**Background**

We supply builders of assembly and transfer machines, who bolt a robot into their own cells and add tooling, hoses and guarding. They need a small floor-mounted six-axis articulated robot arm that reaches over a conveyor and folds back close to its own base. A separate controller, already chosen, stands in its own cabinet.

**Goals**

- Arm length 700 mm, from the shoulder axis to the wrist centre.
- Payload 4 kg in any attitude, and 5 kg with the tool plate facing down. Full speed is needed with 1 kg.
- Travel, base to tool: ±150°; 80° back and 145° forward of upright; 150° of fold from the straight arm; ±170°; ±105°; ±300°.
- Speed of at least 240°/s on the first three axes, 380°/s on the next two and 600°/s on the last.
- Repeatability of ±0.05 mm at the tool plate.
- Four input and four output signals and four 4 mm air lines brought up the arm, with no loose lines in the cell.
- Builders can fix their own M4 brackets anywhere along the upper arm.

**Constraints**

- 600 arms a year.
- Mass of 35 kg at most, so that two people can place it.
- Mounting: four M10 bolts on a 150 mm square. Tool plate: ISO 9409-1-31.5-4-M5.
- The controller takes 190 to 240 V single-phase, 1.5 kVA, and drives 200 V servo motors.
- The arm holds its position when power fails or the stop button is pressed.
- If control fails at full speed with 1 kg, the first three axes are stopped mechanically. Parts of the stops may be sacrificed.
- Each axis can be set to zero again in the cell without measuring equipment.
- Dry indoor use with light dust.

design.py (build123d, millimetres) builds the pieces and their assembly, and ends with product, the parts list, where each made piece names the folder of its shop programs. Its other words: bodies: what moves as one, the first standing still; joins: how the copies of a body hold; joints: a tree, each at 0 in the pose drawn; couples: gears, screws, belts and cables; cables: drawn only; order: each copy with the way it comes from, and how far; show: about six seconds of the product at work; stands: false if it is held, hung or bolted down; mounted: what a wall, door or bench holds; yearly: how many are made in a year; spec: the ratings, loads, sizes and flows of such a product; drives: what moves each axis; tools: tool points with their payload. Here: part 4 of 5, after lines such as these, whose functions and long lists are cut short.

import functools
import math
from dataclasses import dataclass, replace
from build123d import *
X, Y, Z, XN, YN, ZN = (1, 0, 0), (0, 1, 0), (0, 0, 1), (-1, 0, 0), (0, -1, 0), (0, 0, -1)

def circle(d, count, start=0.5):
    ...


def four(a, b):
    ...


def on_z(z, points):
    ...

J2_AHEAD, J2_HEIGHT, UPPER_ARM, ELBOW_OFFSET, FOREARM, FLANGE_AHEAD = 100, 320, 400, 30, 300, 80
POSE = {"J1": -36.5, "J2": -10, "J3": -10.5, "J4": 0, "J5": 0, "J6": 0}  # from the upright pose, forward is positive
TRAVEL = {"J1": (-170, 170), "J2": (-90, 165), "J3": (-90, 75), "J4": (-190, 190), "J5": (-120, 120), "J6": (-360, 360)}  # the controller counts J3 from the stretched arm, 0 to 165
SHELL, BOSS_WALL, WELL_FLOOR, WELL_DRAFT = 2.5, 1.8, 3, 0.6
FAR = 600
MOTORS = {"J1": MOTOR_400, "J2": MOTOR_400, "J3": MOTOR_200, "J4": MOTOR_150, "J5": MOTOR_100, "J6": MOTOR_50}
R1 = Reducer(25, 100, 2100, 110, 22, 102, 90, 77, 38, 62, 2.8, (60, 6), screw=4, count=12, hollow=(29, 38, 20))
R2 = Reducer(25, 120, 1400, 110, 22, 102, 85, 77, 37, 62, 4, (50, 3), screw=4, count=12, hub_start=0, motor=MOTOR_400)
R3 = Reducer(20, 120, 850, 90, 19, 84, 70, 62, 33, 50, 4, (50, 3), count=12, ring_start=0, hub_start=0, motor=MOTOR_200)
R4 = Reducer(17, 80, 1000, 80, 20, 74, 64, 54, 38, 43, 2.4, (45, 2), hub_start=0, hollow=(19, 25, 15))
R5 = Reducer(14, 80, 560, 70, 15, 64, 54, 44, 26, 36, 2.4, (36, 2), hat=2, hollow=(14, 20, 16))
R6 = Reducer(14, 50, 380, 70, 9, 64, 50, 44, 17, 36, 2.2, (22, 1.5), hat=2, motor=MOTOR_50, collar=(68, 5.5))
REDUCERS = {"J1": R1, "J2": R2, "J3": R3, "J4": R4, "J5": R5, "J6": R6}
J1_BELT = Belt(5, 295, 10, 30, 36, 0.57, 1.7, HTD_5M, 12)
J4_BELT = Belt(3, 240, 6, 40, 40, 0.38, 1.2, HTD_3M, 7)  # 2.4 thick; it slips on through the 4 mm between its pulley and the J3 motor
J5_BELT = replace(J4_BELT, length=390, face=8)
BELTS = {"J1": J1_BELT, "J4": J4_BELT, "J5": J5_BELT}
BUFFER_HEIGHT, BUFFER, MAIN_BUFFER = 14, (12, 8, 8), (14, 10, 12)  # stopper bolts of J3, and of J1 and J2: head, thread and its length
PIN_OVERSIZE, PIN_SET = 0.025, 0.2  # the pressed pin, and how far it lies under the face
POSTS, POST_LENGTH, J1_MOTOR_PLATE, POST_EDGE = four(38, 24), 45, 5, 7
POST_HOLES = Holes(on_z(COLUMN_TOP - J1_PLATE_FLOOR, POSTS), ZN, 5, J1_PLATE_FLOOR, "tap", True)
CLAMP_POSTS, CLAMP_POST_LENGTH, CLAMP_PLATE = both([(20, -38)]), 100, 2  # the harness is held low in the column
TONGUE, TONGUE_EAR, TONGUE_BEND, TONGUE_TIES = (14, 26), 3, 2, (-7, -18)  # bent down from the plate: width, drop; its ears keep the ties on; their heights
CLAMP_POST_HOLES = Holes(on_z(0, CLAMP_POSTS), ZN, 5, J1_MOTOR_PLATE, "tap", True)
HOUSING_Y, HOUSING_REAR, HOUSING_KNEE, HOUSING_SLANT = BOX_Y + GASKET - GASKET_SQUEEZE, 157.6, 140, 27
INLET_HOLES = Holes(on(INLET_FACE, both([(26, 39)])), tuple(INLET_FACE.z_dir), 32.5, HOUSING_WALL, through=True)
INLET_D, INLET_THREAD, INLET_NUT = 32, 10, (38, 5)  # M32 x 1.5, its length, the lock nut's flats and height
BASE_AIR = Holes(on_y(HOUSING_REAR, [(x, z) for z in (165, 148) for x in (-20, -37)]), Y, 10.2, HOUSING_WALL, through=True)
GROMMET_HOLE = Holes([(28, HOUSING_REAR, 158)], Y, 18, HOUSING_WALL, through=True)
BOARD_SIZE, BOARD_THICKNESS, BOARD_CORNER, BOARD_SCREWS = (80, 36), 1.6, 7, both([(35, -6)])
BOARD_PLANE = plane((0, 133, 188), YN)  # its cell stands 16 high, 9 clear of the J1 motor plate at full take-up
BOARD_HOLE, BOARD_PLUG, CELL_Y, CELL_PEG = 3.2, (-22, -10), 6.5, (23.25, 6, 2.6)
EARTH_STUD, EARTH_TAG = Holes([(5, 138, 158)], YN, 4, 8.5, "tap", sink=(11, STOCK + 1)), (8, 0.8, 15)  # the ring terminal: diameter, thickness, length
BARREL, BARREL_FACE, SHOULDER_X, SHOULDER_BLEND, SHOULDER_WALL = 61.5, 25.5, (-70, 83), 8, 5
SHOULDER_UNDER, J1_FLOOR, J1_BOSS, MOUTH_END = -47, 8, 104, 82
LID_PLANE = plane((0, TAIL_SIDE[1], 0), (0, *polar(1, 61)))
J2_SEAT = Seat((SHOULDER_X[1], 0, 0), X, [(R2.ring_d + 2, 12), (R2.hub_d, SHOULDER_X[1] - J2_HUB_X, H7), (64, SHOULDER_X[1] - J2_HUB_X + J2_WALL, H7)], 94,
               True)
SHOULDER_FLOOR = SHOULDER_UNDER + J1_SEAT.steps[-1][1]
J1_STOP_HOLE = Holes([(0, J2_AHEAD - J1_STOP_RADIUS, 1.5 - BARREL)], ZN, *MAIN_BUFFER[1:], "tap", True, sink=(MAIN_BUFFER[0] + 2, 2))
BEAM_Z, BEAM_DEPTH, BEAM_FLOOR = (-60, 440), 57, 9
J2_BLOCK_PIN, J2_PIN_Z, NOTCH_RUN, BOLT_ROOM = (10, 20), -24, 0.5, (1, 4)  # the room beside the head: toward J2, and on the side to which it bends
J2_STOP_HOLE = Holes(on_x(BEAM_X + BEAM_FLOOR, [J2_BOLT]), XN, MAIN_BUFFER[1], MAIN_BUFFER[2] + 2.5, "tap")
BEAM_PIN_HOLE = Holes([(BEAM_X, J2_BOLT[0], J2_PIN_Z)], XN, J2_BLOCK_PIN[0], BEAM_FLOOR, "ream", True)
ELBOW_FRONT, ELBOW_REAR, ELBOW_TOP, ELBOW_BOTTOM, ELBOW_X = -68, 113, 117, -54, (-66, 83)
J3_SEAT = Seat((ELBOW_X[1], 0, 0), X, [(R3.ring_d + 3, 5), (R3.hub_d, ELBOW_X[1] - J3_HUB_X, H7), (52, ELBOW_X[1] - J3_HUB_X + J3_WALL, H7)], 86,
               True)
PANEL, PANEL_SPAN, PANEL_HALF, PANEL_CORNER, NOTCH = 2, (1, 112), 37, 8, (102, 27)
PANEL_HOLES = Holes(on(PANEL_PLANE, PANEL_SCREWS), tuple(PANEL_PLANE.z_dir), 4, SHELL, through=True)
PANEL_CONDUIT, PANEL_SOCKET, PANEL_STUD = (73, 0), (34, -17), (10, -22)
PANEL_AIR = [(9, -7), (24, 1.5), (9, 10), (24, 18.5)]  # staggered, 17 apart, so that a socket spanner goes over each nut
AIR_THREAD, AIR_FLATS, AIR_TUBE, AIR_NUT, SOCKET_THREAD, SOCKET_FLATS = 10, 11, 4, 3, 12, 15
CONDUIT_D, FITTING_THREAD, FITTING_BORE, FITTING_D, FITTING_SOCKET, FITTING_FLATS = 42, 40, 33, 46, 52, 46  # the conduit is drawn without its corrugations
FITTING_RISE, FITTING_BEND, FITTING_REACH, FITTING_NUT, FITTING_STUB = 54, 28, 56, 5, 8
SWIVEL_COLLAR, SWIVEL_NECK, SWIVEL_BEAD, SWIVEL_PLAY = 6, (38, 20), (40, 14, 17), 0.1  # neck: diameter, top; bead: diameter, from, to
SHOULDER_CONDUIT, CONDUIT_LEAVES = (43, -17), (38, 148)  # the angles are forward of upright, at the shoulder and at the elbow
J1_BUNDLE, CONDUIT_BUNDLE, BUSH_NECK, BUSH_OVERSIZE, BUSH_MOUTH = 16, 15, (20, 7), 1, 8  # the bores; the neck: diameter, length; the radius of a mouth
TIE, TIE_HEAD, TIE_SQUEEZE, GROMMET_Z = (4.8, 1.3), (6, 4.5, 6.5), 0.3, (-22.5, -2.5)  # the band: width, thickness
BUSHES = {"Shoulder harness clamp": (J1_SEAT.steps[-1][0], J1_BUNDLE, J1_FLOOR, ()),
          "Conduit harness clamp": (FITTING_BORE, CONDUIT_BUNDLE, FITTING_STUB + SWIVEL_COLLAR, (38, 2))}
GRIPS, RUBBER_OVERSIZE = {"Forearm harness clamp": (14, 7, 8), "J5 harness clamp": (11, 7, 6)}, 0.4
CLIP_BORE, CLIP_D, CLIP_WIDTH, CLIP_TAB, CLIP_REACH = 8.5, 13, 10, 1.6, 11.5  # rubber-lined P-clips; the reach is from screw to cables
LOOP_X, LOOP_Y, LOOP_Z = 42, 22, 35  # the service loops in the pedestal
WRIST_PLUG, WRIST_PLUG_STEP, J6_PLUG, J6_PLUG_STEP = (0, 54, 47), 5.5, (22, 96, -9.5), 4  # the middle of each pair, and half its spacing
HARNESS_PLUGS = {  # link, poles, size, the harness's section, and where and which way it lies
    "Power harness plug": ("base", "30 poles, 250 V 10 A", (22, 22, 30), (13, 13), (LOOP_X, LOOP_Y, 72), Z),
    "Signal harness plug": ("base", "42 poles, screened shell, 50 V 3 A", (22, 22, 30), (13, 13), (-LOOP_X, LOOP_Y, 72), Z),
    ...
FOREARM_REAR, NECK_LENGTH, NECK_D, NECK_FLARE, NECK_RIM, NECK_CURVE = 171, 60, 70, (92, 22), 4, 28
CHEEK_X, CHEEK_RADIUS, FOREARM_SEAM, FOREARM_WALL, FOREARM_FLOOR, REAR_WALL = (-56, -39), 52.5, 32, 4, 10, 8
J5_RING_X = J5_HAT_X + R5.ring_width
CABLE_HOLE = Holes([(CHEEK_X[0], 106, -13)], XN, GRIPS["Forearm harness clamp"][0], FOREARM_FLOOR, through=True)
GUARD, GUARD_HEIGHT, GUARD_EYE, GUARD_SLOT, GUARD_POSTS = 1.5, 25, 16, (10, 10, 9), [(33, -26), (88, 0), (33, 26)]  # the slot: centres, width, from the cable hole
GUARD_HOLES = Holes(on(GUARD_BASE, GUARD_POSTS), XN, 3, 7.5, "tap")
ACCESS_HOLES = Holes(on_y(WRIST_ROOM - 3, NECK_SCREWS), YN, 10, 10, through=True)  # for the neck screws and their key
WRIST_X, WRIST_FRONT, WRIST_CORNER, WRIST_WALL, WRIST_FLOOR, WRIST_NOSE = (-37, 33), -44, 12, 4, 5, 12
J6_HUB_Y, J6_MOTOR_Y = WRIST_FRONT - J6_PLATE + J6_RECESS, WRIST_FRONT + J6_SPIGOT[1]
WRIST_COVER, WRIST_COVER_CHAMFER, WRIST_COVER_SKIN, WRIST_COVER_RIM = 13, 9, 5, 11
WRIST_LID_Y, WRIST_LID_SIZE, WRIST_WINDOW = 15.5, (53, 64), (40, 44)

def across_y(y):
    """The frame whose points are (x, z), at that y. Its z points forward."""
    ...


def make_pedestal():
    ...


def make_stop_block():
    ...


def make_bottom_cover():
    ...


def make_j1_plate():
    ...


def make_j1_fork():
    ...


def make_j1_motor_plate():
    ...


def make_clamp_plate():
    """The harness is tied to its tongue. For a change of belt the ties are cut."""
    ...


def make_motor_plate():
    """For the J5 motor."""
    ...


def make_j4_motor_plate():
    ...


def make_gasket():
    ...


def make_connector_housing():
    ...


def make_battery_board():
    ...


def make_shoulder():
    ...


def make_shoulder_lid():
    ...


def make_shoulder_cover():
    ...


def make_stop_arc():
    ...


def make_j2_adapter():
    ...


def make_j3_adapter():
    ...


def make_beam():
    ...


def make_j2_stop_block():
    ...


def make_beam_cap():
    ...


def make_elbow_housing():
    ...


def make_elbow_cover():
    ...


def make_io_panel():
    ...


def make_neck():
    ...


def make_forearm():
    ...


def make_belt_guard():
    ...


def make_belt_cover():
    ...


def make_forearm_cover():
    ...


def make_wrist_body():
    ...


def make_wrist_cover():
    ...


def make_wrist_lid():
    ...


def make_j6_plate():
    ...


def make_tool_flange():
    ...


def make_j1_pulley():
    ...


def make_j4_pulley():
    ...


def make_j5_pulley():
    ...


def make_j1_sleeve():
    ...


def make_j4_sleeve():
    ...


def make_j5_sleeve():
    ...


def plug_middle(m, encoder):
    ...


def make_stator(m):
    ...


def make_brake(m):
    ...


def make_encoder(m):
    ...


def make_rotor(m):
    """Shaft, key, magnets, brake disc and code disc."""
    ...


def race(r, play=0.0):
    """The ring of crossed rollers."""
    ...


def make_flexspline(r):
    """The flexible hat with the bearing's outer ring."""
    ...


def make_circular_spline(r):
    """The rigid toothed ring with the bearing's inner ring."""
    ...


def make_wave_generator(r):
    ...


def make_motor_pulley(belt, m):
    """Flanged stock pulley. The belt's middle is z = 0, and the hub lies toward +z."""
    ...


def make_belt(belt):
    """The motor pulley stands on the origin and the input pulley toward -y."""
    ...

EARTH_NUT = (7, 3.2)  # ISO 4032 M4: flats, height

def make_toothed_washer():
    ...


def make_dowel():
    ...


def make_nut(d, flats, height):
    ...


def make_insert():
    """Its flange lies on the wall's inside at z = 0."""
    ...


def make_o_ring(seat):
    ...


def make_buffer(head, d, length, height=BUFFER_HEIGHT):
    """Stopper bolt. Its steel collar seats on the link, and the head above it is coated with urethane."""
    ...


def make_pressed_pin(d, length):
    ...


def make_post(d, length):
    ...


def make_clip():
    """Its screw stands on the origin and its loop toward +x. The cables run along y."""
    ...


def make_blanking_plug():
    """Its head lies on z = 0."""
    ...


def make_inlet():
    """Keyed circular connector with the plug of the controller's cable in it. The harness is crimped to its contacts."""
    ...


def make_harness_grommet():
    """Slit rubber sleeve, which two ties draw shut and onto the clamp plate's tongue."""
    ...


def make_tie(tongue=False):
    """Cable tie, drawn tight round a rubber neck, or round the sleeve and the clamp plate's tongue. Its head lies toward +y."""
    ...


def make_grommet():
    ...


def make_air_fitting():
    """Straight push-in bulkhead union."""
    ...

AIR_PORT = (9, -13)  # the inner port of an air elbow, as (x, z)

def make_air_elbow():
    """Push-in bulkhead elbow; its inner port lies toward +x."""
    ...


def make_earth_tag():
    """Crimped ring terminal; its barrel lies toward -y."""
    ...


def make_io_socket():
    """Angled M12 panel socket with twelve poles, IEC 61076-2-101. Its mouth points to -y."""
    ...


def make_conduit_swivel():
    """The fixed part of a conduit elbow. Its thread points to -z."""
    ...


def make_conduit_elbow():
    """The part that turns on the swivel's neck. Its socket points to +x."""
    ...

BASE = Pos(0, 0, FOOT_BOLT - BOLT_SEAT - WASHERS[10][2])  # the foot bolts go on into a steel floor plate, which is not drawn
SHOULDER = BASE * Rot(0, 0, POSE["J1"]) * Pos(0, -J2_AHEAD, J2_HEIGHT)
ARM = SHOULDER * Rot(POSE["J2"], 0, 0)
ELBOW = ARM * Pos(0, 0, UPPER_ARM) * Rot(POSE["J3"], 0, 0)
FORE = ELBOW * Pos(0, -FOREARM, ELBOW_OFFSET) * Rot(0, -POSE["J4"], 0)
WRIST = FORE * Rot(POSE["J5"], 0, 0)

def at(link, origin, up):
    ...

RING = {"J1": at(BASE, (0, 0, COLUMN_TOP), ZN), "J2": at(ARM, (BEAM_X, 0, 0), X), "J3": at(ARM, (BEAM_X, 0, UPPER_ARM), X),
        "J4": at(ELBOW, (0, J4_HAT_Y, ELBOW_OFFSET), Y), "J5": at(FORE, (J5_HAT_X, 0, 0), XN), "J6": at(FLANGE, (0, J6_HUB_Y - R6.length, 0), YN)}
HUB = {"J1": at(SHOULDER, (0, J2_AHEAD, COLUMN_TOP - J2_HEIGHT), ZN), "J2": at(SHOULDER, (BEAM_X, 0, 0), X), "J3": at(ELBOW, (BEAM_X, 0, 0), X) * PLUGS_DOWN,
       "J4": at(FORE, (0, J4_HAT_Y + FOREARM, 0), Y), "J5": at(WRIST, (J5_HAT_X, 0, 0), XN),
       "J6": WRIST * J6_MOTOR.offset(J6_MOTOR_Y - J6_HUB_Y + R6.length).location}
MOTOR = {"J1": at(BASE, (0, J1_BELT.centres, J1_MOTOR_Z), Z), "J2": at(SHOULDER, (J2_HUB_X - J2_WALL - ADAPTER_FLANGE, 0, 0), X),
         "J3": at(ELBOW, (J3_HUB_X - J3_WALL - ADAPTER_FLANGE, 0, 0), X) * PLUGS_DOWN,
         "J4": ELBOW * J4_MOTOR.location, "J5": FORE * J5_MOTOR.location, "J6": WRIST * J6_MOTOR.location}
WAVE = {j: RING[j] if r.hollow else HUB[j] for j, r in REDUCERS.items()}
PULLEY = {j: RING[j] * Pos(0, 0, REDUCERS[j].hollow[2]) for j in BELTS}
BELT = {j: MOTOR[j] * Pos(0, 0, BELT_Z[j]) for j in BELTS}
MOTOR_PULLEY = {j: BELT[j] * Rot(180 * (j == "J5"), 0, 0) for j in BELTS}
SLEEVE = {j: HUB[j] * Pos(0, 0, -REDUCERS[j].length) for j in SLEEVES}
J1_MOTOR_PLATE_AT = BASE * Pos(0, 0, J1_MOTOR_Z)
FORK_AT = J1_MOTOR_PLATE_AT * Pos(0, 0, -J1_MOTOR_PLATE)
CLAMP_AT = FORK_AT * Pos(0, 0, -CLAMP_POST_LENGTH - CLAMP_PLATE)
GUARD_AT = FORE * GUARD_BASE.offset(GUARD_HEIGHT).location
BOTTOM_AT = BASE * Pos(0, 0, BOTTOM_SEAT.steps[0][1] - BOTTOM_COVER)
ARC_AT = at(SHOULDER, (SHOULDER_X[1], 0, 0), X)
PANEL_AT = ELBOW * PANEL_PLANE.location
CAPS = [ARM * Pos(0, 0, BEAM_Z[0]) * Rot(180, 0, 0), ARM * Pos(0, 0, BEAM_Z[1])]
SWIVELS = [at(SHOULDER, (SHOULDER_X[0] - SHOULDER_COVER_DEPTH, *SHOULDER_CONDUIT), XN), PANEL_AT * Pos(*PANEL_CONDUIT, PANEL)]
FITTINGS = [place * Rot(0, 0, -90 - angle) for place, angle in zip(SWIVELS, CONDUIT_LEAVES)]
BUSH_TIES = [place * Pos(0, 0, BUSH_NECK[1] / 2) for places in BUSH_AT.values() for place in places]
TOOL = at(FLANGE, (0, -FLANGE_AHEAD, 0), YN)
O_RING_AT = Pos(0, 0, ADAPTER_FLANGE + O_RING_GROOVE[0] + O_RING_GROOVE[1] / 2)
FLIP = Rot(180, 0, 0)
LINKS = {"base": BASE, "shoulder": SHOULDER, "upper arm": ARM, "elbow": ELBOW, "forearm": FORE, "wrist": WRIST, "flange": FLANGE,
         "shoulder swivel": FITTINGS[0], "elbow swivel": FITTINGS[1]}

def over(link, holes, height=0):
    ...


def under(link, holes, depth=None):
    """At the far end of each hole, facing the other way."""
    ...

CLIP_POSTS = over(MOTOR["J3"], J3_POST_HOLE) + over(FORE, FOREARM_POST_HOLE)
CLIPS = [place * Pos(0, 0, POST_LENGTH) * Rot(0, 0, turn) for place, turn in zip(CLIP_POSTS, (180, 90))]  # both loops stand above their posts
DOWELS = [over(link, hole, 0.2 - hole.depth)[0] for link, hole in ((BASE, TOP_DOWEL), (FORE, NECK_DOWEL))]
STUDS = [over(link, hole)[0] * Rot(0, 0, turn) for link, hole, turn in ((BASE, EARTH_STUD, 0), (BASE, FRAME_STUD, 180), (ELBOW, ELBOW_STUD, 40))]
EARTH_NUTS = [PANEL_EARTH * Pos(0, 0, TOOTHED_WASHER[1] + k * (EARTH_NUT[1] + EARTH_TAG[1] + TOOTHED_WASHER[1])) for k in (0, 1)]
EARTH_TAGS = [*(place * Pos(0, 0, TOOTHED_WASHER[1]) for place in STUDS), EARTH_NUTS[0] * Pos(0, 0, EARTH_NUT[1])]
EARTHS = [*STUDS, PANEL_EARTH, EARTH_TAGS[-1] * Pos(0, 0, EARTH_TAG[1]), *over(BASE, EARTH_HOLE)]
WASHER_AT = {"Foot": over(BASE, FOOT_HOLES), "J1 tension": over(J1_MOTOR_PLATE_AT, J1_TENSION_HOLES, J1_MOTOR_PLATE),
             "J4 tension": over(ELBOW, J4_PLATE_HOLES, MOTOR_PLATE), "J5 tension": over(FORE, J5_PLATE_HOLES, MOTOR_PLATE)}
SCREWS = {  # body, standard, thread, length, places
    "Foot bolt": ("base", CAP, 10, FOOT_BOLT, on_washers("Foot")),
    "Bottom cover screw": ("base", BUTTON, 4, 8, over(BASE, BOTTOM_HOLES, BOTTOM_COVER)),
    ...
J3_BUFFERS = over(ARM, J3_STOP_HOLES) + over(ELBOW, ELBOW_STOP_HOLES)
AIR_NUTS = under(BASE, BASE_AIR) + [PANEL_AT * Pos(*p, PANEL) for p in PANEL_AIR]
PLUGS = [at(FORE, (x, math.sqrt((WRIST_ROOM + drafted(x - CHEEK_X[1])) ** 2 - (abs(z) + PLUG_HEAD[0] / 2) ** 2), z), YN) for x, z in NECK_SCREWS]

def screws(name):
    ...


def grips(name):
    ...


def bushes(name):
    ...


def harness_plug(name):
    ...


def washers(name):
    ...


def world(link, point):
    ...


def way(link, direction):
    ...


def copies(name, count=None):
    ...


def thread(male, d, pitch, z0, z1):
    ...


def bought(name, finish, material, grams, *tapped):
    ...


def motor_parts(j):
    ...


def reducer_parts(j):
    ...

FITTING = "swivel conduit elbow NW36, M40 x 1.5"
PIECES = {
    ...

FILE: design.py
    **{name: bought(f"slit cable clamp insert {d} x {bundle} x {length}", "black rubber", "rubber NBR", round((d * d - bundle * bundle) * length / 1000, 1))
       for name, (d, bundle, length) in GRIPS.items()},
    "Connector locknut": bought("locknut M32 x 1.5", "nickel", "brass", 12, thread(False, INLET_D, 1.5, 0, INLET_NUT[1])),
    **{name: bought(f"keyed in-line connector pair with latch, {rating}", "#e8e4d4 plastic", "PA6", round(math.prod(size) / 1000))
       for name, (_, rating, size, *_) in HARNESS_PLUGS.items()},
    "Harness clamp grommet": bought(f"slit cable sleeve {BUSH_NECK[0]} x {J1_BUNDLE} x {GROMMET_Z[1] - GROMMET_Z[0]:g}", "black rubber", "rubber NBR", 3),
    **{name: bought(f"slit cable bush {d} x {bundle} x {length} with a neck for a cable tie", "black rubber", "rubber NBR", round((d * d - bundle * bundle) * length / 1000) + 1)
       for name, (d, bundle, length, _) in BUSHES.items()},
    **{name: bought(f"cable tie {TIE[0]} x 160, heat-stabilised, 220 N", "#e8e4d4 plastic", "PA6", 0.7) for name in ("Column tie", "Bush tie")},
    "Earth nut": {"bought": "ISO4032 M4", "finish": "nickel"},
    "Earth terminal": bought("ring terminal M4 for 1.5 mm2 wire", "tin", "copper", 1),
    "Earth washer": bought("toothed lock washer DIN 6798 A, M4", "zinc steel", "spring steel", 0.1),
    "Spare grommet": bought(f"blind grommet {GROMMET_HOLE.d}", "black rubber", "rubber NBR", 3),
    "Blanking plug": bought(f"blanking plug {ACCESS_HOLES.d} with head", "#ececee plastic", "rubber NBR", 0.8),
    "Base air fitting": bought("push-in bulkhead union for 4 mm tube, M10 x 1", "nickel", "brass", 12, thread(True, AIR_THREAD, 1, 0, -10)),
    "Arm air fitting": bought("push-in bulkhead elbow for 4 mm tube, M10 x 1", "nickel", "brass", 12, thread(True, AIR_THREAD, 1, 0, 9)),
    "Air fitting nut": bought("bulkhead nut M10 x 1", "nickel", "brass", 1, thread(False, AIR_THREAD, 1, 0, AIR_NUT)),
    "Hand IO socket": bought("angled M12 panel socket, 12 poles, 24 V 1.5 A", "nickel", "brass", 24, thread(True, SOCKET_THREAD, 1, 0, -7)),
    "Socket nut": bought("panel nut M12 x 1", "nickel", "brass", 2, thread(False, SOCKET_THREAD, 1, 0, AIR_NUT)),
    "Conduit swivel": bought(FITTING, "black plastic", "PA6", 25, thread(True, FITTING_THREAD, 1.5, 0, -FITTING_STUB)),
    "Conduit elbow": bought(FITTING, "black plastic", "PA6", 65),
    "Conduit locknut": bought("locknut M40 x 1.5", "black plastic", "PA6", 5, thread(False, FITTING_THREAD, 1.5, 0, FITTING_NUT)),
}

AXES = {  # the link before, the link after, a point and the direction in the frame of the link after
    "J1": ("base", "shoulder", (0, J2_AHEAD, SHOULDER_UNDER), Z), "J2": ("shoulder", "upper arm", (SHOULDER_X[1], 0, 0), X),
    "J3": ("upper arm", "elbow", (ELBOW_X[1], 0, 0), X),
    "J4": ("elbow", "forearm", (0, FOREARM_REAR + NECK_LENGTH, 0), YN), "J5": ("forearm", "wrist", (J5_RING_X, 0, 0), X),
    "J6": ("wrist", "flange", (0, J6_HUB_Y, 0), YN)}
# At these top speeds the motors turn 5,400 to 6,000 rpm; 3,000 rpm is their rated speed.
# J2's 110 N m is its motor's continuous torque through the gear, which bears 140 N m as a mean and 87 at 2,000 rpm for its full life.
# J4's 150 W motor gives 0.48 N m, of which the sealed hollow reducer takes 0.25 to turn: 18 N m are left at the joint.
RATINGS = {"J1": (87, 204, 295), "J2": (110, 217, 270), "J3": (52, 113, 295), "J4": (18, 56, 422), "J5": (10, 30, 422), "J6": (5.6, 19, 696)}  # N m rated and peak, degrees a second
RING_ON = {"J1": "base", "J2": "upper arm", "J3": "upper arm", "J4": "elbow", "J5": "forearm", "J6": "flange"}
HUB_ON = {j: a if RING_ON[j] == b else b for j, (a, b, *_) in AXES.items()}
MOTOR_ON = {j: RING_ON[j] if j in BELTS else HUB_ON[j] for j in AXES}
SWIVEL_JOINTS = {"shoulder swivel": ("shoulder", "J2", -1), "elbow swivel": ("elbow", "J3", 1)}  # the conduit keeps them in line with the beam: link, axis, sense


def bodies():
    found = {"base": ["Pedestal-1"],
             "shoulder": ["Shoulder-1", "Shoulder lid-1", "Shoulder cover-1", "J2 stop arc-1", "J2 motor adapter-1", "J2 O-ring-1", "Main stop buffer-1",
                          "Conduit swivel-1", "Conduit locknut-1", "Shoulder harness clamp-1", "Conduit harness clamp-1", *copies("Bush tie", 2)],
             "upper arm": ["Beam-1", *copies("Beam cap", 2), "J2 stop block-1", "J2 stop block pin-1", "J2 stop buffer-1", *copies("Stop buffer", 2)],
             "elbow": ["Elbow housing-1", "Elbow cover-1", "IO panel-1", "J3 motor adapter-1", "J3 O-ring-1", "J4 motor plate-1", *copies("Stop buffer", 4)[2:],
                       "Conduit swivel-2", "Conduit locknut-2", "Conduit harness clamp-2", "Spacer post-5", "Harness clip-1", "Hand IO socket-1",
                       "Socket nut-1", *copies("Panel insert", 4), *copies("Arm air fitting", 4), *copies("Air fitting nut", 8)[4:],
                       *copies("J4 tension washer", 2), "Bush tie-3", *copies("Earth washer", 5)[2:], *copies("Earth terminal", 4)[2:], *copies("Earth nut", 2)],
             "forearm": ["Neck-1", "Forearm-1", "Belt cover-1", "Forearm cover-1", "Motor plate-1", "Clocking pin-2",
                         "Forearm harness clamp-1", "Spacer post-6", "Harness clip-2", "Belt guard-1", *copies("Guard post", 3), *copies("Blanking plug", 4),
                         *copies("J5 tension washer", 2)],
             "wrist": ["Wrist body-1", "Wrist cover-1", "Wrist lid-1", "J6 plate-1", "J5 harness clamp-1"], "flange": ["Tool flange-1"]}
    for j in AXES:
        (stator, rotor, brake, encoder), (hat, rollers, spline, wave) = motor_parts(j), reducer_parts(j)
        found[MOTOR_ON[j]] += [stator, brake, encoder]
        found[RING_ON[j]] += [hat, rollers]
        found[HUB_ON[j]] += [spline]
        found[f"{j} rotor"] = [rotor, f"{j} motor pulley-1" if j in BELTS else wave]
        if j in BELTS:
            found[f"{j} input"] = [wave, f"{j} input pulley-1"]
            found[MOTOR_ON[j]] += [f"{j} belt-1"]
            found[HUB_ON[j]] += [f"{j} cable sleeve-1"]
    for k, name in enumerate(SWIVEL_JOINTS, 1):
        found[name] = [f"Conduit elbow-{k}"]
    for name, (body, *_) in HARNESS_PLUGS.items():
        found[body] += [f"{name}-1"]
    for name, (body, *_) in SCREWS.items():
        found[body] += copies(name)
    return found

def joints():
    found = []
    for j, (before, after, point, direction) in AXES.items():
        axis = way(LINKS[after], direction)
        found.append({"name": j, "type": "hinge", "on": before, "moves": after, "at": world(LINKS[after], point), "axis": axis,
                      "range": [end - POSE[j] for end in TRAVEL[j]]})
        found.append({"name": f"{j} rotor", "type": "hinge", "on": MOTOR_ON[j], "moves": f"{j} rotor", "at": list(MOTOR[j].position), "axis": axis})
        if j in BELTS:
            found.append({"name": f"{j} input", "type": "hinge", "on": MOTOR_ON[j], "moves": f"{j} input", "at": list(RING[j].position), "axis": axis})
    for name, (link, *_) in SWIVEL_JOINTS.items():
        found.append({"name": name, "type": "hinge", "on": link, "moves": name, "at": world(LINKS[name], (0, 0, SWIVEL_COLLAR)), "axis": way(LINKS[name], Z),
                      "slack": True})
    return found


def move(seconds, **axes):
    return {"move": axes | {name: sense * axes[j] for name, (_, j, sense) in SWIVEL_JOINTS.items() if j in axes}, "seconds": seconds}


def couples():
    """A fixed hat gives ratio + 1. A fixed circular spline turns the output backward, but J3's motor rides on the link that moves."""
    found = []
    for j, r in REDUCERS.items():
        ratio = r.ratio + 1 if j in BELTS else r.ratio if j == "J3" else -r.ratio
        found.append({"follows": f"{j} input" if j in BELTS else f"{j} rotor", "drive": j, "ratio": ratio,
                      "between": [f"{j} wave generator-1", f"{j} circular spline-1" if j in BELTS else f"{j} flexspline-1"], "unit": True})
        if j in BELTS:
            found.append({"follows": f"{j} rotor", "drive": f"{j} input", "between": [f"{j} motor pulley-1", f"{j} input pulley-1"], "belt": f"{j} belt-1"})
    return found


def put(names, link=None, direction=Z, travel=0):
    names = [names] if isinstance(names, str) else names
    return {"put": names, "from": way(link, direction), "travel": travel} if link else {"put": names}


def moved_in(names, link, *moves):
    return {"put": names, "path": [way(link, move) for move in moves]}


def screw_in(name, part=slice(None)):
    _, _, _, length, places = SCREWS[name]
    return put(copies(name)[part], places[part][0], Z, length + 5)


def tensioned(j):
    """Washers, belt and screws of a sliding motor plate."""
    name = f"{j} tension"
    belt = {"put": [f"{j} belt-1"], "in_place": "wound"}  # a closed belt, laid over both pulleys while the motor is slid in
    return [belt, put(copies(f"{name} washer", len(WASHER_AT[name])), WASHER_AT[name][0], Z, 10), screw_in(f"{name} screw")]


def reducer_with_pulley(j):
    return [put(reducer_parts(j)), put(f"{j} input pulley-1", PULLEY[j], Z, 20),
            *(screw_in(f"{j} input set screw, thread lock", slice(k, k + 1)) for k in (0, 1))]


def motor_with_pulley(j, plate):
    return group(f"{j} motor", put(motor_parts(j)), put(plate, MOTOR[j], Z, 35), screw_in(f"{j} motor screw"), put(f"{j} motor pulley-1", MOTOR[j], Z, 35),
                 screw_in(f"{j} motor set screw, thread lock"))


def adapter_with_seal(j):
    return group(f"{j} adapter", put(f"{j} motor adapter-1"), put(f"{j} O-ring-1", MOTOR[j], Z, 10))


def group(name, *steps):
    return {"group": name, "steps": list(steps)}


def earthed(k, screw):
    """Washer, terminal and screw of an earth stud."""
    return [put(f"Earth washer-{k}", STUDS[k - 1], Z, 35), put(f"Earth terminal-{k}", STUDS[k - 1], Z, 35), put(screw, STUDS[k - 1], Z, 15)]


def tied(*names):
    return [{"put": [name], "in_place": "tied"} for name in names]


def conduit_bush(k):
    """It is tied on the harness, and then pressed into its swivel from inside."""
    return group(f"conduit bush {k}", put(f"Conduit harness clamp-{k}"), *tied(f"Bush tie-{k + 1}"))


def order():
    """The harness is made and tested beforehand, in three lengths. J6's leads and the wrist's branch are laid first. The trunk is drawn up from the column,
    plugs ahead, through shoulder cover, conduit and panel, and is plugged in before the elbow cover slides on past it. Only clamps and plugs are listed"""
    return [
        put("Pedestal-1"), put("Clocking pin-1", BASE, Z, 10), put("J1 stop block-1", BASE, Y, 15), screw_in("Stop block screw"),
        group("J1 drive", *reducer_with_pulley("J1"), put("J1 plate-1", BASE, ZN, 70), screw_in("J1 ring screw"), put(copies("Spacer post", 4), BASE, ZN, 15)),
        put("@J1 drive", BASE, Z, 70), screw_in("J1 plate screw"),
        put("J1 fork-1", BASE, Y, 165), screw_in("J1 fork screw"), put(copies("Clamp post", 2), BASE, ZN, 15),
        motor_with_pulley("J1", "J1 motor plate-1"), put("@J1 motor", BASE, Y, 90), *tensioned("J1"),

        put("J1 cable sleeve-1", BASE, Z, 110),
        group("shoulder", put("Shoulder-1"), put("Main stop buffer-1", SHOULDER, ZN, 15), put("J2 stop arc-1", SHOULDER, X, 15), screw_in("Stop arc screw")),
        put("@shoulder", BASE, Z, 50), screw_in("J1 hub screw"),

        group("upper arm", put("Beam-1"), put("J2 stop block-1", ARM, ZN, 50), put("J2 stop block pin-1", ARM, XN, 25),
              put(reducer_parts("J2"), ARM, XN, 20), screw_in("J2 ring screw"), put(reducer_parts("J3"), ARM, XN, 20), screw_in("J3 ring screw"),
              put("J2 stop buffer-1", ARM, XN, 45), put(copies("Stop buffer", 2), ARM, XN, 15),
              put("Beam cap-1", CAPS[0], Z, 15), screw_in("Beam cap screw", slice(0, 2)),
              put("Beam cap-2", CAPS[1], Z, 15), screw_in("Beam cap screw", slice(2, 4))),
        put("@upper arm", ARM, X, 40),
        adapter_with_seal("J2"), put("@J2 adapter", SHOULDER, XN, 150), screw_in("J2 hub screw"),
        put(motor_parts("J2"), SHOULDER, XN, 160), screw_in("J2 motor screw"),

        group("elbow", put("Elbow housing-1"), put(copies("Stop buffer", 4)[2:], ELBOW, X, 15)), put("@elbow", ELBOW, XN, 40),
        adapter_with_seal("J3"), moved_in(["@J3 adapter"], ELBOW, (-25, 0, 0), (0, 110, 0)), screw_in("J3 hub screw"),
        group("J4 drive", *reducer_with_pulley("J4")), put("@J4 drive", ELBOW, YN, 50), screw_in("J4 ring screw"),
        motor_with_pulley("J4", "J4 motor plate-1"), moved_in(["@J4 motor"], ELBOW, (0, 8, 0), (-8, 0, -8), (0, 112, 0)), *tensioned("J4"),
        put("Spacer post-5", ELBOW, XN, 15), put(motor_parts("J3"), ELBOW, XN, 160), screw_in("J3 motor screw"),

        put("J4 cable sleeve-1", FORE, YN, 65), put("Neck-1", FORE, YN, 30), screw_in("J4 hub screw"), put("Clocking pin-2", FORE, YN, 10),
        group("forearm", put("Forearm-1"), screw_in("J5 stop screw"), screw_in("Forearm plug screw")),
        put("@forearm", FORE, YN, 20), put(copies("Neck screw"), FORE, YN, 90), put(copies("Blanking plug", 4), FORE, YN, 12), put("Spacer post-6", FORE, X, 15),
        group("J5 drive", *reducer_with_pulley("J5")), put("@J5 drive", FORE, XN, 35), screw_in("J5 ring screw"),
        motor_with_pulley("J5", "Motor plate-1"), put("@J5 motor", FORE, XN, 115), *tensioned("J5"),
        put(copies("Guard post", 3), FORE, XN, 15), put("Belt guard-1", FORE, XN, 10), screw_in("Belt guard screw"),

        put("J5 cable sleeve-1", WRIST, X, 55), put("Wrist body-1", WRIST, X, 90), screw_in("J5 hub screw"), put("J5 harness clamp-1", WRIST, X, 15),
        group("J6 drive", put("J6 plate-1"), put(reducer_parts("J6"), WRIST, YN, 15), screw_in("J6 hub screw"),
              put(motor_parts("J6"), WRIST, Y, 35), screw_in("J6 motor screw")),
        put("@J6 drive", WRIST, YN, 110), screw_in("J6 plate screw"), put("Tool flange-1", TOOL, Z, 10), screw_in("Tool flange screw"),

        put("Forearm harness clamp-1", FORE, X, 15), put("Harness clip-2", FORE, X, 45), screw_in("Forearm clip screw"),
        put(["J6 power plug-1", "J6 signal plug-1"], FORE, X, 30), put("Harness clip-1", ELBOW, XN, 30), screw_in("Elbow clip screw"),
        put("Wrist cover-1", WRIST, X, 15), screw_in("Wrist cover screw"), put("Wrist lid-1", WRIST, X, 10), screw_in("Wrist lid screw"),
        put("Forearm cover-1", FORE, X, 30), screw_in("Forearm cover screw"), put("Belt cover-1", FORE, XN, 40), screw_in("Belt cover screw"),

        put("Harness clamp plate-1", BASE, ZN, 100), screw_in("Clamp plate screw"), put("Harness clamp grommet-1", BASE, ZN, 100), *tied(*copies("Column tie", 2)),
        put("Shoulder harness clamp-1", SHOULDER, Z, 50), *tied("Bush tie-1"), conduit_bush(1),
        group("shoulder cover", put("Shoulder cover-1"), put(["Conduit swivel-1", "Conduit elbow-1"], SHOULDER, XN, 20),
              put("Conduit locknut-1", SHOULDER, X, 15), put("@conduit bush 1", SHOULDER, X, 30)),
        put("@shoulder cover", SHOULDER, XN, 20), screw_in("Shoulder cover screw"),
        put("Shoulder lid-1", SHOULDER * LID_PLANE.location, Z, 10), screw_in("Shoulder lid screw"), conduit_bush(2),
        group("panel", put("IO panel-1"), put(copies("Arm air fitting", 4), PANEL_AT, ZN, 20),
              *(put(nut, PANEL_AT, Z, 15) for nut in copies("Air fitting nut", 8)[4:]), put("Hand IO socket-1", PANEL_AT, Z, 15),
              put("Socket nut-1", PANEL_AT, ZN, 10), screw_in("Panel earth screw"),
              *(put(name, PANEL_AT, ZN, 15) for name in ("Earth washer-4", "Earth nut-1", "Earth terminal-4", "Earth washer-5", "Earth nut-2")),
              put(["Conduit swivel-2", "Conduit elbow-2"], PANEL_AT, Z, 20), put("Conduit locknut-2", PANEL_AT, ZN, 10), put("@conduit bush 2", PANEL_AT, ZN, 30)),
        put(["Wrist power plug-1", "Wrist signal plug-1"], ELBOW, Y, 40), *earthed(3, "Elbow earth screw-1"),
        group("elbow cover", put("Elbow cover-1"), moved_in(copies("Panel insert", 4), PANEL_AT, (0, 0, -25), (-130, 0, 0))),
        put("@elbow cover", ELBOW, Y, 130), screw_in("Elbow cover screw"), put("@panel", PANEL_AT, Z, 25), screw_in("Panel screw"),

        put(["Power harness plug-1", "Signal harness plug-1"], BASE, ZN, 90), *earthed(2, "Earth stud screw-2"),
        group("connectors", put("Connector housing-1"), put(["Power connector-1", "Signal connector-1"], over(BASE, INLET_HOLES)[0], Z, 20),
              *(put(nut, over(BASE, INLET_HOLES)[0], ZN, 10) for nut in copies("Connector locknut", 2)), put(copies("Base air fitting", 4), BASE, Y, 25),
              *(put(nut, BASE, YN, 15) for nut in copies("Air fitting nut", 4)), put("Spare grommet-1", BASE, Y, 10),
              *earthed(1, "Earth stud screw-1"), put("Battery board-1", BASE, YN, 20), screw_in("Board screw")),
        put("Housing gasket-1", BASE, Y, 10), put("@connectors", BASE, Y, 30), screw_in("Housing screw"),
        put("Bottom cover-1", BASE, ZN, 10), screw_in("Bottom cover screw"),
        *(moved_in(copies(name, 4)[k:k + 2], BASE, (0, 0, 30), (side, 0, 0)) for name in ("Foot washer", "Foot bolt") for k, side in ((0, 60), (2, -60))),
        put("Earth washer-6", BASE, X, 10), screw_in("Earth screw"),
    ]


# The harness. A way is a list of corners, each as (link, point).

# It has no jacketed cable: its fine-stranded ETFE cores lie loose and greased in thin braids, so that they slide on each other where it twists.
# Four motor cores (0.5 mm2 are 1.3 across, 0.3 mm2 are 1.1) and two brake cores (0.8) lay up to 3.5 or 3; three encoder pairs (0.7) under their screen to 3.
POWER_D, SIGNAL_D, IO_D, LEAD_D = {60: 4, 40: 3.5}, 3.5, 3.8, 2.5  # over the braid: power and brake by motor frame; encoder; hand I/O; battery and earth
LANE, PAIR, PLUG_LEAD = 4.2, 1.8, 10  # spacing in a loose bundle; half of it for a pair; straight run to a plug
CONDUIT_TANGENTS, CONDUIT_BOW = (120, 105), (-150, -115, 205)  # the bow's corners: from each fitting, and its middle one in the beam's frame
# The conduit bows forward and outboard, clear of the folded forearm. It is 489 from swivel to swivel, which stand 481 apart at the most (J2 at 70, J3 at 75).
INNER_LANES, OUTER_LANES = circle(2 * LANE, 6, 0), circle(2 * LANE * math.sqrt(3), 6)
LAY = {  # where each strand lies in the tightly packed trunk: at J1, and in the conduit
    "J2 power": [(6.3, 0.7)], "J2 encoder": [(1.6, -6.4)], "J3 power": [(4.7, 4.3), (5, 2.8)], "J3 encoder": [(1.6, 6.4), (2.4, 5.5)],
    "J4 power": [(5.9, -3.1), (5.2, -3.1)], "J4 encoder": [(-1.9, -6.3), (-0.9, -6)], "J5 power": [(2.6, 0.5), (3, -0.3)], "J5 encoder": [(2.4, -3), (2.6, -5.4)],
    "J6 power": [(0, 2.9), (0.8, 2.4)], "J6 encoder": [(-2.7, 0.8), (-2.1, 0.5)], "hand": [(-1.3, -2.6), (0, -2.4)],
    "air 1": [(-4.9, -4.1), (-4.1, -4.1)], "air 2": [(-6.3, -0.4), (-5.8, -0.4)], "air 3": [(-5.3, 3.5), (-4.6, 3.4)], "air 4": [(-2.2, 6), (-1.3, 5.6)]}


def spots(link, *points, frame=None):
    return [(link, Vector(world(frame or LINKS[link], p))) for p in points]


def conduit_way(start):
    """From the elbow's fitting to the shoulder's."""
    low, high = ([*spots(name, (start, 0, FITTING_RISE), (FITTING_REACH, 0, FITTING_RISE)), *spots("upper arm", (tangent, 0, FITTING_RISE), frame=LINKS[name])]
                 for name, tangent in zip(SWIVEL_JOINTS, CONDUIT_TANGENTS))
    return high + spots("upper arm", CONDUIT_BOW) + low[::-1]


def through_clip(link, clip, *along):
    return spots(link, *((CLIP_REACH, y, CLIP_D / 2) for y in along), frame=clip)


TRUNK = [*spots("elbow", (0, 0, -18), (0, 0, -3.5), frame=SWIVELS[1]), *conduit_way(0),
         *spots("shoulder", (-58, *SHOULDER_CONDUIT), (0, J2_AHEAD, 15), (0, J2_AHEAD, SHOULDER_FLOOR + BUSH_NECK[1])), *spots("base", (0, 0, LOOP_Z - 5))]
ELBOW_LOOP = spots("elbow", *((WRIST_PLUG[0], y, WRIST_PLUG[2]) for y in (38, 94)), (-26, 86, 8))  # slack, so that the plugs and the panel can be drawn out
FOREARM_WAY = [*through_clip("elbow", CLIPS[0], 17, -12), *spots("elbow", (0, -40, ELBOW_OFFSET)), *spots("forearm", (0, FOREARM_REAR - 5, 0))]
J6_LOOP = [(56, 118), (56, J6_PLUG[1]), (-8, J6_PLUG[1])]  # (x, y), under the forearm cover
OVER_GUARD = CHEEK_X[0] - GUARD_HEIGHT - GUARD - 3
WRIST_WAY = [*spots("forearm", *((x, *CABLE_HOLE.at[0][1:]) for x in (-30, OVER_GUARD)), (OVER_GUARD, 0, 0), (-74, 0, 0)), *spots("wrist", (-23.5, 0, 0))]


def lane(corners, a, b, side):
    """The way of one cable of a bundle. It starts a toward the side and b across it."""
    legs = [(q - p).normalized() for (_, p), (_, q) in zip(corners, corners[1:])]
    side = Vector(way(LINKS[corners[0][0]], side))
    found = [corners[0][1] + (side - legs[0] * side.dot(legs[0])).normalized() * a + legs[0].cross(side).normalized() * b]
    for (_, corner), leg, after in zip(corners[1:], legs, [*legs[1:], legs[-1]]):
        found.append(found[-1] + leg * ((corner - found[-1]).dot(leg + after) / leg.dot(leg + after)))
    return [(link, p) for (link, _), p in zip(corners, found)]


def cable(d, finish, corners):
    """Rounds the corners of a way. The bow beside the beam is held only between its corners."""
    links, points = zip(*corners)
    legs = [q - p for p, q in zip(points, points[1:])]
    turns = [0, *(math.tan(math.radians(a.get_angle(b)) / 2) + 1e-3 for a, b in zip(legs, legs[1:])), 0]
    room = [leg.length / (a + b) for leg, a, b in zip(legs, turns, turns[1:])]
    through = [(links[0], points[0], legs[0])]
    for k in range(1, len(legs)):
        bow = links[k] == "upper arm"
        reach = turns[k] * min(room[k - 1], room[k], FAR if bow else min(FITTING_BEND, 6 * d))
        ends = [(links[k], points[k] + leg.normalized() * s * reach, leg) for s, leg in ((-1, legs[k - 1]), (1, legs[k]))]
        through += ends[1:] * (links[k + 1] == links[k]) if bow else ends
    through.append((links[-1], points[-1], legs[-1]))
    return {"d": d, "finish": finish,
            "through": [[link, list(p), list(v.normalized())] for k, (link, p, v) in enumerate(through) if not k or (p - through[k - 1][1]).length > 0.5]}


def from_inlet(k, a, b):
    """From a connector's contacts along the side of the J1 motor, and down into the loop that lets the housing be drawn out."""
    face, out, s = Vector(INLET_HOLES.at[k]), Vector(INLET_HOLES.up), 1 - 2 * k
    return lane(spots("base", face - out * INLET_THREAD, face - out * 21, (s * LOOP_X, 100, 110), (s * LOOP_X, LOOP_Y, 110), (s * LOOP_X, LOOP_Y, LOOP_Z)),
                a, b, X)


def up_the_arm(strand, beyond=0):
    """Through J1 and, if the strand goes so far, through the conduit into the elbow and on behind the J3 motor."""
    low, *high = (lane(TRUNK, *place, Y)[::-1] for place in LAY[strand])
    if not high:
        return low[:3]
    *rest, (link, end) = high[0][3:]
    return [*low[:3], *rest, (link, end + Vector(way(ELBOW, (beyond, beyond / 2, 0))))]


def into_forearm(a, s, beyond):
    """Through the plugs in the elbow, its clip and J4, and on beyond the forearm's clip. s is 1 for a power lead and -1 for an encoder's."""
    return lane(ELBOW_LOOP, a, -s * WRIST_PLUG_STEP, X)[::-1] + lane(FOREARM_WAY + through_clip("forearm", CLIPS[1], -14, CLIP_WIDTH / 2, beyond), a, s * PAIR, X)


def motor_way(j, encoder):
    m, s, strand = MOTORS[j], 1 - 2 * encoder, f"{j} encoder" if encoder else f"{j} power"
    start = from_inlet(encoder, *INNER_LANES[list(MOTORS).index(j)])
    if j == "J1":
        corners, side = start[:2] + spots("base", *[(-30, 104, 105), (-20, 104, 78),
                                                    (34.5, 104, 87)] if encoder else [(28, 102, 105), (-16, 108, 105), (-16, 108, 133), (34.5, 104, 133)]), 1
    elif j == "J2":
        corners, side = start + up_the_arm(strand) + spots("shoulder", *[(-30, 56, 8), (-59, 34.5, 30)] if encoder else [(-13, 40, 26)]), 1
    elif j == "J3":
        corners, side = start + up_the_arm(strand, 20 - 8 * encoder) + spots("elbow", *[(-37, 40, -35)] if encoder else [(-22, 38, -35), (9, 24, -35)]), 1
    elif j == "J4":
        corners, side = start + up_the_arm(strand, 26) + spots("elbow", *[(2, 62, 28), (36, 80, 42)] if encoder else [(6, 46, 26), (36, 33, 42)]), -1
    elif j == "J5":
        corners, side = start + up_the_arm(strand, 16) + into_forearm(-PAIR, s, 28), -1
        corners += spots("forearm", (37, 103, 41.5) if encoder else (-12, 103, 41.5))
    else:
        corners, side = start + up_the_arm(strand, 16) + into_forearm(PAIR, s, 16), 1
        corners += spots("forearm", *on_z(J6_PLUG[2] + s * J6_PLUG_STEP, J6_LOOP)) + lane(WRIST_WAY, s * PAIR, 0, Z)
        corners += spots("wrist", (-23.5, 44, 23) if encoder else (-23.5, -5, 25))
    return corners + spots(MOTOR_ON[j], ((m.frame + m.plug[0]) / 2, side * m.plug[1] / 2, plug_middle(m, encoder)), frame=MOTOR[j])


def air_way(k):
    (x, y, z), port = BASE_AIR.at[k], Vector(*PANEL_AIR[k]) + Vector(AIR_PORT[0], 0, AIR_PORT[1])
    a, b = four(LANE / 2, LANE / 2)[k]
    return [*spots("base", (x, y - 16, z), (x, 124, z), (a - 44, 98, b + 150), (a - 44, b - 2, b + 140), (a - 44, b - 2, LOOP_Z)),
            *up_the_arm(f"air {k + 1}"), *spots("elbow", port + Vector(PLUG_LEAD, 0, 0), port, frame=PANEL_AT)]


def cables():
    signal, (plug_x, plug_y) = from_inlet(1, 0, 0), BOARD_PLUG
    hand = [*signal, *up_the_arm("hand"), *spots("elbow", (*PANEL_SOCKET, -17.4), (*PANEL_SOCKET, PANEL - 7), frame=PANEL_AT)]
    contact = lane(spots("base", *(Vector(INLET_HOLES.at[1]) - Vector(INLET_HOLES.up) * s for s in (INLET_THREAD, 34))), 2 * LANE, 0, Z)
    battery = [*spots("base", (plug_x, plug_y, BOARD_THICKNESS + 7), (plug_x, plug_y, 22), frame=BASE * BOARD_PLANE.location), *spots("base", (-14, 101, 150)),
               *contact[::-1]]
    housing, frame, elbow, panel = (spots(link, (0, -EARTH_TAG[2] - straight, 2), (0, -EARTH_TAG[2], 2), frame=tag)
                                    for link, straight, tag in zip(("base", "base", "elbow", "elbow"), (15, 15, 12, 6), EARTH_TAGS))
    earths = [from_inlet(0, 0, 0)[:2] + housing, from_inlet(0, *OUTER_LANES[0])[:2] + spots("base", (49, 104, 121), (49, 34, 121), (49, 34, 140)) + frame,
              elbow[::-1] + spots("elbow", (-24, 34, 74), (-42, 34, 48), (-52, 4, 38)) + panel]
    return [cable(CONDUIT_D, "black plastic", conduit_way(FITTING_BEND + 4)),
            *(cable(POWER_D[m.frame], "#e0701a plastic", motor_way(j, 0)) for j, m in MOTORS.items()),
            *(cable(SIGNAL_D, "#2f8a46 plastic", motor_way(j, 1)) for j in MOTORS),
            *(cable(AIR_TUBE, "#58a6e0 plastic", air_way(k)) for k in range(len(PANEL_AIR))),
            cable(IO_D, "grey plastic", hand), cable(LEAD_D, "red plastic", battery), *(cable(LEAD_D, "#b8c820 plastic", earth) for earth in earths)]


if __name__ == "__main__":
    assembly = Compound(children=[
        BASE * make_pedestal(),  # Pedestal-1
        *washers("Foot"),  # Foot washer
        *screws("Foot bolt"),  # Foot bolt
        BOTTOM_AT * make_bottom_cover(),  # Bottom cover-1
        *screws("Bottom cover screw"),  # Bottom cover screw
        *[place * make_dowel() for place in DOWELS],  # Clocking pin
        BASE * make_j1_plate(),  # J1 plate-1
        *screws("J1 plate screw"),  # J1 plate screw
        BASE * make_stop_block(),  # J1 stop block-1
        *screws("Stop block screw"),  # Stop block screw
        *[place * make_post(5, POST_LENGTH) for place in over(BASE, POST_HOLES) + CLIP_POSTS],  # Spacer post
        FORK_AT * make_j1_fork(),  # J1 fork-1
        *screws("J1 fork screw"),  # J1 fork screw
        J1_MOTOR_PLATE_AT * make_j1_motor_plate(),  # J1 motor plate-1
        *[place * make_post(5, CLAMP_POST_LENGTH) for place in over(FORK_AT, CLAMP_POST_HOLES)],  # Clamp post
        CLAMP_AT * make_clamp_plate(),  # Harness clamp plate-1
        CLAMP_AT * make_harness_grommet(),  # Harness clamp grommet-1
        *[CLAMP_AT * Pos(0, 0, z) * make_tie(True) for z in TONGUE_TIES],  # Column tie
        *screws("Clamp plate screw"),  # Clamp plate screw
        RING["J1"] * make_flexspline(R1),  # J1 flexspline-1
        RING["J1"] * race(R1),  # J1 crossed roller bearing-1
        HUB["J1"] * make_circular_spline(R1),  # J1 circular spline-1
        WAVE["J1"] * make_wave_generator(R1),  # J1 wave generator-1
        MOTOR["J1"] * make_stator(MOTORS["J1"]),  # J1 motor stator-1
        MOTOR["J1"] * make_rotor(MOTORS["J1"]),  # J1 motor rotor-1
        MOTOR["J1"] * make_brake(MOTORS["J1"]),  # J1 brake-1
        MOTOR["J1"] * make_encoder(MOTORS["J1"]),  # J1 encoder-1
        *screws("J1 motor screw"),  # J1 motor screw
        *screws("J1 hub screw"),  # J1 hub screw
        *screws("J1 ring screw"),  # J1 ring screw
        PULLEY["J1"] * make_j1_pulley(),  # J1 input pulley-1
        MOTOR_PULLEY["J1"] * make_motor_pulley(J1_BELT, MOTORS["J1"]),  # J1 motor pulley-1
        BELT["J1"] * make_belt(J1_BELT),  # J1 belt-1
        SLEEVE["J1"] * make_j1_sleeve(),  # J1 cable sleeve-1
        *washers("J1 tension"),  # J1 tension washer
        *screws("J1 tension screw"),  # J1 tension screw
        *screws("J1 input set screw, thread lock"),  # J1 input set screw, thread lock
        *screws("J1 motor set screw, thread lock"),  # J1 motor set screw, thread lock
        BASE * across_y(HOUSING_Y).location * make_gasket(),  # Housing gasket-1
        BASE * make_connector_housing(),  # Connector housing-1
        *screws("Housing screw"),  # Housing screw
        over(BASE, INLET_HOLES)[0] * make_inlet(),  # Power connector-1
        over(BASE, INLET_HOLES)[1] * make_inlet(),  # Signal connector-1
        *[place * make_nut(INLET_D, *INLET_NUT) for place in under(BASE, INLET_HOLES)],  # Connector locknut
        over(BASE, GROMMET_HOLE)[0] * make_grommet(),  # Spare grommet-1
        *[place * make_air_fitting() for place in over(BASE, BASE_AIR)],  # Base air fitting
        BASE * BOARD_PLANE.location * make_battery_board(),  # Battery board-1
        *screws("Board screw"),  # Board screw
        *[place * make_toothed_washer() for place in EARTHS],  # Earth washer
        *[place * make_earth_tag() for place in EARTH_TAGS],  # Earth terminal
        *screws("Earth stud screw"),  # Earth stud screw
        *screws("Earth screw"),  # Earth screw
        SHOULDER * make_shoulder(),  # Shoulder-1
        *bushes("Shoulder harness clamp"),  # Shoulder harness clamp
        SHOULDER * LID_PLANE.location * make_shoulder_lid(),  # Shoulder lid-1
        *screws("Shoulder lid screw"),  # Shoulder lid screw
        SHOULDER * make_shoulder_cover(),  # Shoulder cover-1
        *screws("Shoulder cover screw"),  # Shoulder cover screw
        ARC_AT * make_stop_arc(),  # J2 stop arc-1
        *screws("Stop arc screw"),  # Stop arc screw
        RING["J2"] * make_flexspline(R2),  # J2 flexspline-1
        RING["J2"] * race(R2),  # J2 crossed roller bearing-1
        HUB["J2"] * make_circular_spline(R2),  # J2 circular spline-1
        WAVE["J2"] * make_wave_generator(R2),  # J2 wave generator-1
        MOTOR["J2"] * make_stator(MOTORS["J2"]),  # J2 motor stator-1
        MOTOR["J2"] * make_rotor(MOTORS["J2"]),  # J2 motor rotor-1
        MOTOR["J2"] * make_brake(MOTORS["J2"]),  # J2 brake-1
        MOTOR["J2"] * make_encoder(MOTORS["J2"]),  # J2 encoder-1
        *screws("J2 motor screw"),  # J2 motor screw
        *screws("J2 hub screw"),  # J2 hub screw
        *screws("J2 ring screw"),  # J2 ring screw
        MOTOR["J2"] * make_j2_adapter(),  # J2 motor adapter-1
        MOTOR["J2"] * O_RING_AT * make_o_ring(J2_SEAT),  # J2 O-ring-1
        over(SHOULDER, J1_STOP_HOLE)[0] * make_buffer(*MAIN_BUFFER),  # Main stop buffer-1
        over(ARM, J2_STOP_HOLE)[0] * make_buffer(*MAIN_BUFFER, BUFFER_HEIGHT + BEAM_FLOOR),  # J2 stop buffer-1
        ARM * make_j2_stop_block(),  # J2 stop block-1
        under(ARM, BEAM_PIN_HOLE, PIN_SET)[0] * make_pressed_pin(*J2_BLOCK_PIN),  # J2 stop block pin-1
        *[place * make_buffer(*BUFFER) for place in J3_BUFFERS],  # Stop buffer
        *[place * make_conduit_swivel() for place in SWIVELS],  # Conduit swivel
        *[place * make_conduit_elbow() for place in FITTINGS],  # Conduit elbow
        *[place * Pos(0, 0, -wall) * FLIP * make_nut(FITTING_THREAD, FITTING_FLATS, FITTING_NUT) for place, wall in zip(SWIVELS, (SHELL, PANEL))],  # Conduit locknut
        *bushes("Conduit harness clamp"),  # Conduit harness clamp
        *[place * make_tie() for place in BUSH_TIES],  # Bush tie
        ARM * make_beam(),  # Beam-1
        *[place * cap for cap in [make_beam_cap()] for place in CAPS],  # Beam cap
        *screws("Beam cap screw"),  # Beam cap screw
        ELBOW * make_elbow_housing(),  # Elbow housing-1
        RING["J3"] * make_flexspline(R3),  # J3 flexspline-1
        RING["J3"] * race(R3),  # J3 crossed roller bearing-1
        HUB["J3"] * make_circular_spline(R3),  # J3 circular spline-1
        WAVE["J3"] * make_wave_generator(R3),  # J3 wave generator-1
        MOTOR["J3"] * make_stator(MOTORS["J3"]),  # J3 motor stator-1
        MOTOR["J3"] * make_rotor(MOTORS["J3"]),  # J3 motor rotor-1
        MOTOR["J3"] * make_brake(MOTORS["J3"]),  # J3 brake-1
        MOTOR["J3"] * make_encoder(MOTORS["J3"]),  # J3 encoder-1
        *screws("J3 motor screw"),  # J3 motor screw
        *screws("J3 hub screw"),  # J3 hub screw
        *screws("J3 ring screw"),  # J3 ring screw
        MOTOR["J3"] * make_j3_adapter(),  # J3 motor adapter-1

        MOTOR["J3"] * O_RING_AT * make_o_ring(J3_SEAT),  # J3 O-ring-1
        RING["J4"] * make_flexspline(R4),  # J4 flexspline-1
        RING["J4"] * race(R4),  # J4 crossed roller bearing-1
        HUB["J4"] * make_circular_spline(R4),  # J4 circular spline-1
        WAVE["J4"] * make_wave_generator(R4),  # J4 wave generator-1
        MOTOR["J4"] * make_stator(MOTORS["J4"]),  # J4 motor stator-1
        MOTOR["J4"] * make_rotor(MOTORS["J4"]),  # J4 motor rotor-1
        MOTOR["J4"] * make_brake(MOTORS["J4"]),  # J4 brake-1
        MOTOR["J4"] * make_encoder(MOTORS["J4"]),  # J4 encoder-1
        *screws("J4 motor screw"),  # J4 motor screw
        *screws("J4 hub screw"),  # J4 hub screw
        *screws("J4 ring screw"),  # J4 ring screw
        PULLEY["J4"] * make_j4_pulley(),  # J4 input pulley-1
        MOTOR_PULLEY["J4"] * make_motor_pulley(J4_BELT, MOTORS["J4"]),  # J4 motor pulley-1
        BELT["J4"] * make_belt(J4_BELT),  # J4 belt-1
        SLEEVE["J4"] * make_j4_sleeve(),  # J4 cable sleeve-1
        *[place * make_clip() for place in CLIPS],  # Harness clip
        *screws("Elbow clip screw"),  # Elbow clip screw
        *screws("Forearm clip screw"),  # Forearm clip screw
        *washers("J4 tension"),  # J4 tension washer
        *screws("J4 tension screw"),  # J4 tension screw
        *screws("J4 input set screw, thread lock"),  # J4 input set screw, thread lock
        *screws("J4 motor set screw, thread lock"),  # J4 motor set screw, thread lock
        MOTOR["J4"] * make_j4_motor_plate(),  # J4 motor plate-1
        MOTOR["J5"] * make_motor_plate(),  # Motor plate-1
        ELBOW * make_elbow_cover(),  # Elbow cover-1
        *screws("Elbow cover screw"),  # Elbow cover screw
        PANEL_AT * make_io_panel(),  # IO panel-1
        *screws("Panel screw"),  # Panel screw
        *screws("Panel earth screw"),  # Panel earth screw
        *[place * make_nut(4, *EARTH_NUT) for place in EARTH_NUTS],  # Earth nut
        *screws("Elbow earth screw"),  # Elbow earth screw
        *[place * make_insert() for place in under(ELBOW, PANEL_HOLES)],  # Panel insert
        *[PANEL_AT * Pos(*p) * make_air_elbow() for p in PANEL_AIR],  # Arm air fitting
        *[place * make_nut(AIR_THREAD, AIR_FLATS + 1, AIR_NUT) for place in AIR_NUTS],  # Air fitting nut
        PANEL_AT * Pos(*PANEL_SOCKET, PANEL) * make_io_socket(),  # Hand IO socket-1
        PANEL_AT * Pos(*PANEL_SOCKET) * FLIP * make_nut(SOCKET_THREAD, SOCKET_FLATS, AIR_NUT),  # Socket nut-1
        FORE * make_neck(),  # Neck-1
        FORE * make_forearm(),  # Forearm-1
        *screws("Neck screw"),  # Neck screw
        *[place * make_blanking_plug() for place in PLUGS],  # Blanking plug
        *screws("Forearm plug screw"),  # Forearm plug screw
        RING["J5"] * make_flexspline(R5),  # J5 flexspline-1
        RING["J5"] * race(R5),  # J5 crossed roller bearing-1
        HUB["J5"] * make_circular_spline(R5),  # J5 circular spline-1
        WAVE["J5"] * make_wave_generator(R5),  # J5 wave generator-1
        MOTOR["J5"] * make_stator(MOTORS["J5"]),  # J5 motor stator-1
        MOTOR["J5"] * make_rotor(MOTORS["J5"]),  # J5 motor rotor-1
        MOTOR["J5"] * make_brake(MOTORS["J5"]),  # J5 brake-1
        MOTOR["J5"] * make_encoder(MOTORS["J5"]),  # J5 encoder-1
        *screws("J5 motor screw"),  # J5 motor screw
        *screws("J5 hub screw"),  # J5 hub screw
        *screws("J5 ring screw"),  # J5 ring screw
        PULLEY["J5"] * make_j5_pulley(),  # J5 input pulley-1
        MOTOR_PULLEY["J5"] * make_motor_pulley(J5_BELT, MOTORS["J5"]),  # J5 motor pulley-1
        BELT["J5"] * make_belt(J5_BELT),  # J5 belt-1
        SLEEVE["J5"] * make_j5_sleeve(),  # J5 cable sleeve-1
        *grips("J5 harness clamp"),  # J5 harness clamp
        *grips("Forearm harness clamp"),  # Forearm harness clamp
        *washers("J5 tension"),  # J5 tension washer
        *screws("J5 tension screw"),  # J5 tension screw
        *screws("J5 input set screw, thread lock"),  # J5 input set screw, thread lock
        *screws("J5 motor set screw, thread lock"),  # J5 motor set screw, thread lock
        *screws("J5 stop screw"),  # J5 stop screw
        *[place * make_post(3, GUARD_HEIGHT) for place in over(FORE, GUARD_HOLES)],  # Guard post
        GUARD_AT * make_belt_guard(),  # Belt guard-1
        *screws("Belt guard screw"),  # Belt guard screw
        FORE * make_belt_cover(),  # Belt cover-1
        *screws("Belt cover screw"),  # Belt cover screw
        FORE * make_forearm_cover(),  # Forearm cover-1
        *screws("Forearm cover screw"),  # Forearm cover screw
        WRIST * make_wrist_body(),  # Wrist body-1
        WRIST * make_j6_plate(),  # J6 plate-1
        *screws("J6 plate screw"),  # J6 plate screw
        RING["J6"] * make_flexspline(R6),  # J6 flexspline-1
        RING["J6"] * race(R6),  # J6 crossed roller bearing-1
        HUB["J6"] * make_circular_spline(R6),  # J6 circular spline-1
        WAVE["J6"] * make_wave_generator(R6),  # J6 wave generator-1
        MOTOR["J6"] * make_stator(MOTORS["J6"]),  # J6 motor stator-1
        MOTOR["J6"] * make_rotor(MOTORS["J6"]),  # J6 motor rotor-1
        MOTOR["J6"] * make_brake(MOTORS["J6"]),  # J6 brake-1
        MOTOR["J6"] * make_encoder(MOTORS["J6"]),  # J6 encoder-1
        *screws("J6 motor screw"),  # J6 motor screw
        *screws("J6 hub screw"),  # J6 hub screw
        WRIST * make_wrist_cover(),  # Wrist cover-1
        *screws("Wrist cover screw"),  # Wrist cover screw
        at(WRIST, (WRIST_X[1] + WRIST_COVER, WRIST_LID_Y, 0), X) * make_wrist_lid(),  # Wrist lid-1
        *screws("Wrist lid screw"),  # Wrist lid screw
        harness_plug("Power harness plug"),  # Power harness plug-1
        harness_plug("Signal harness plug"),  # Signal harness plug-1
        harness_plug("Wrist power plug"),  # Wrist power plug-1
        harness_plug("Wrist signal plug"),  # Wrist signal plug-1
        harness_plug("J6 power plug"),  # J6 power plug-1
        harness_plug("J6 signal plug"),  # J6 signal plug-1
        TOOL * make_tool_flange(),  # Tool flange-1
        *screws("Tool flange screw"),  # Tool flange screw
    ])

product = {
    "name": "TVL700 six-axis articulated robot arm",
    "yearly": 600,
    "pieces": PIECES,
    "bodies": bodies(),
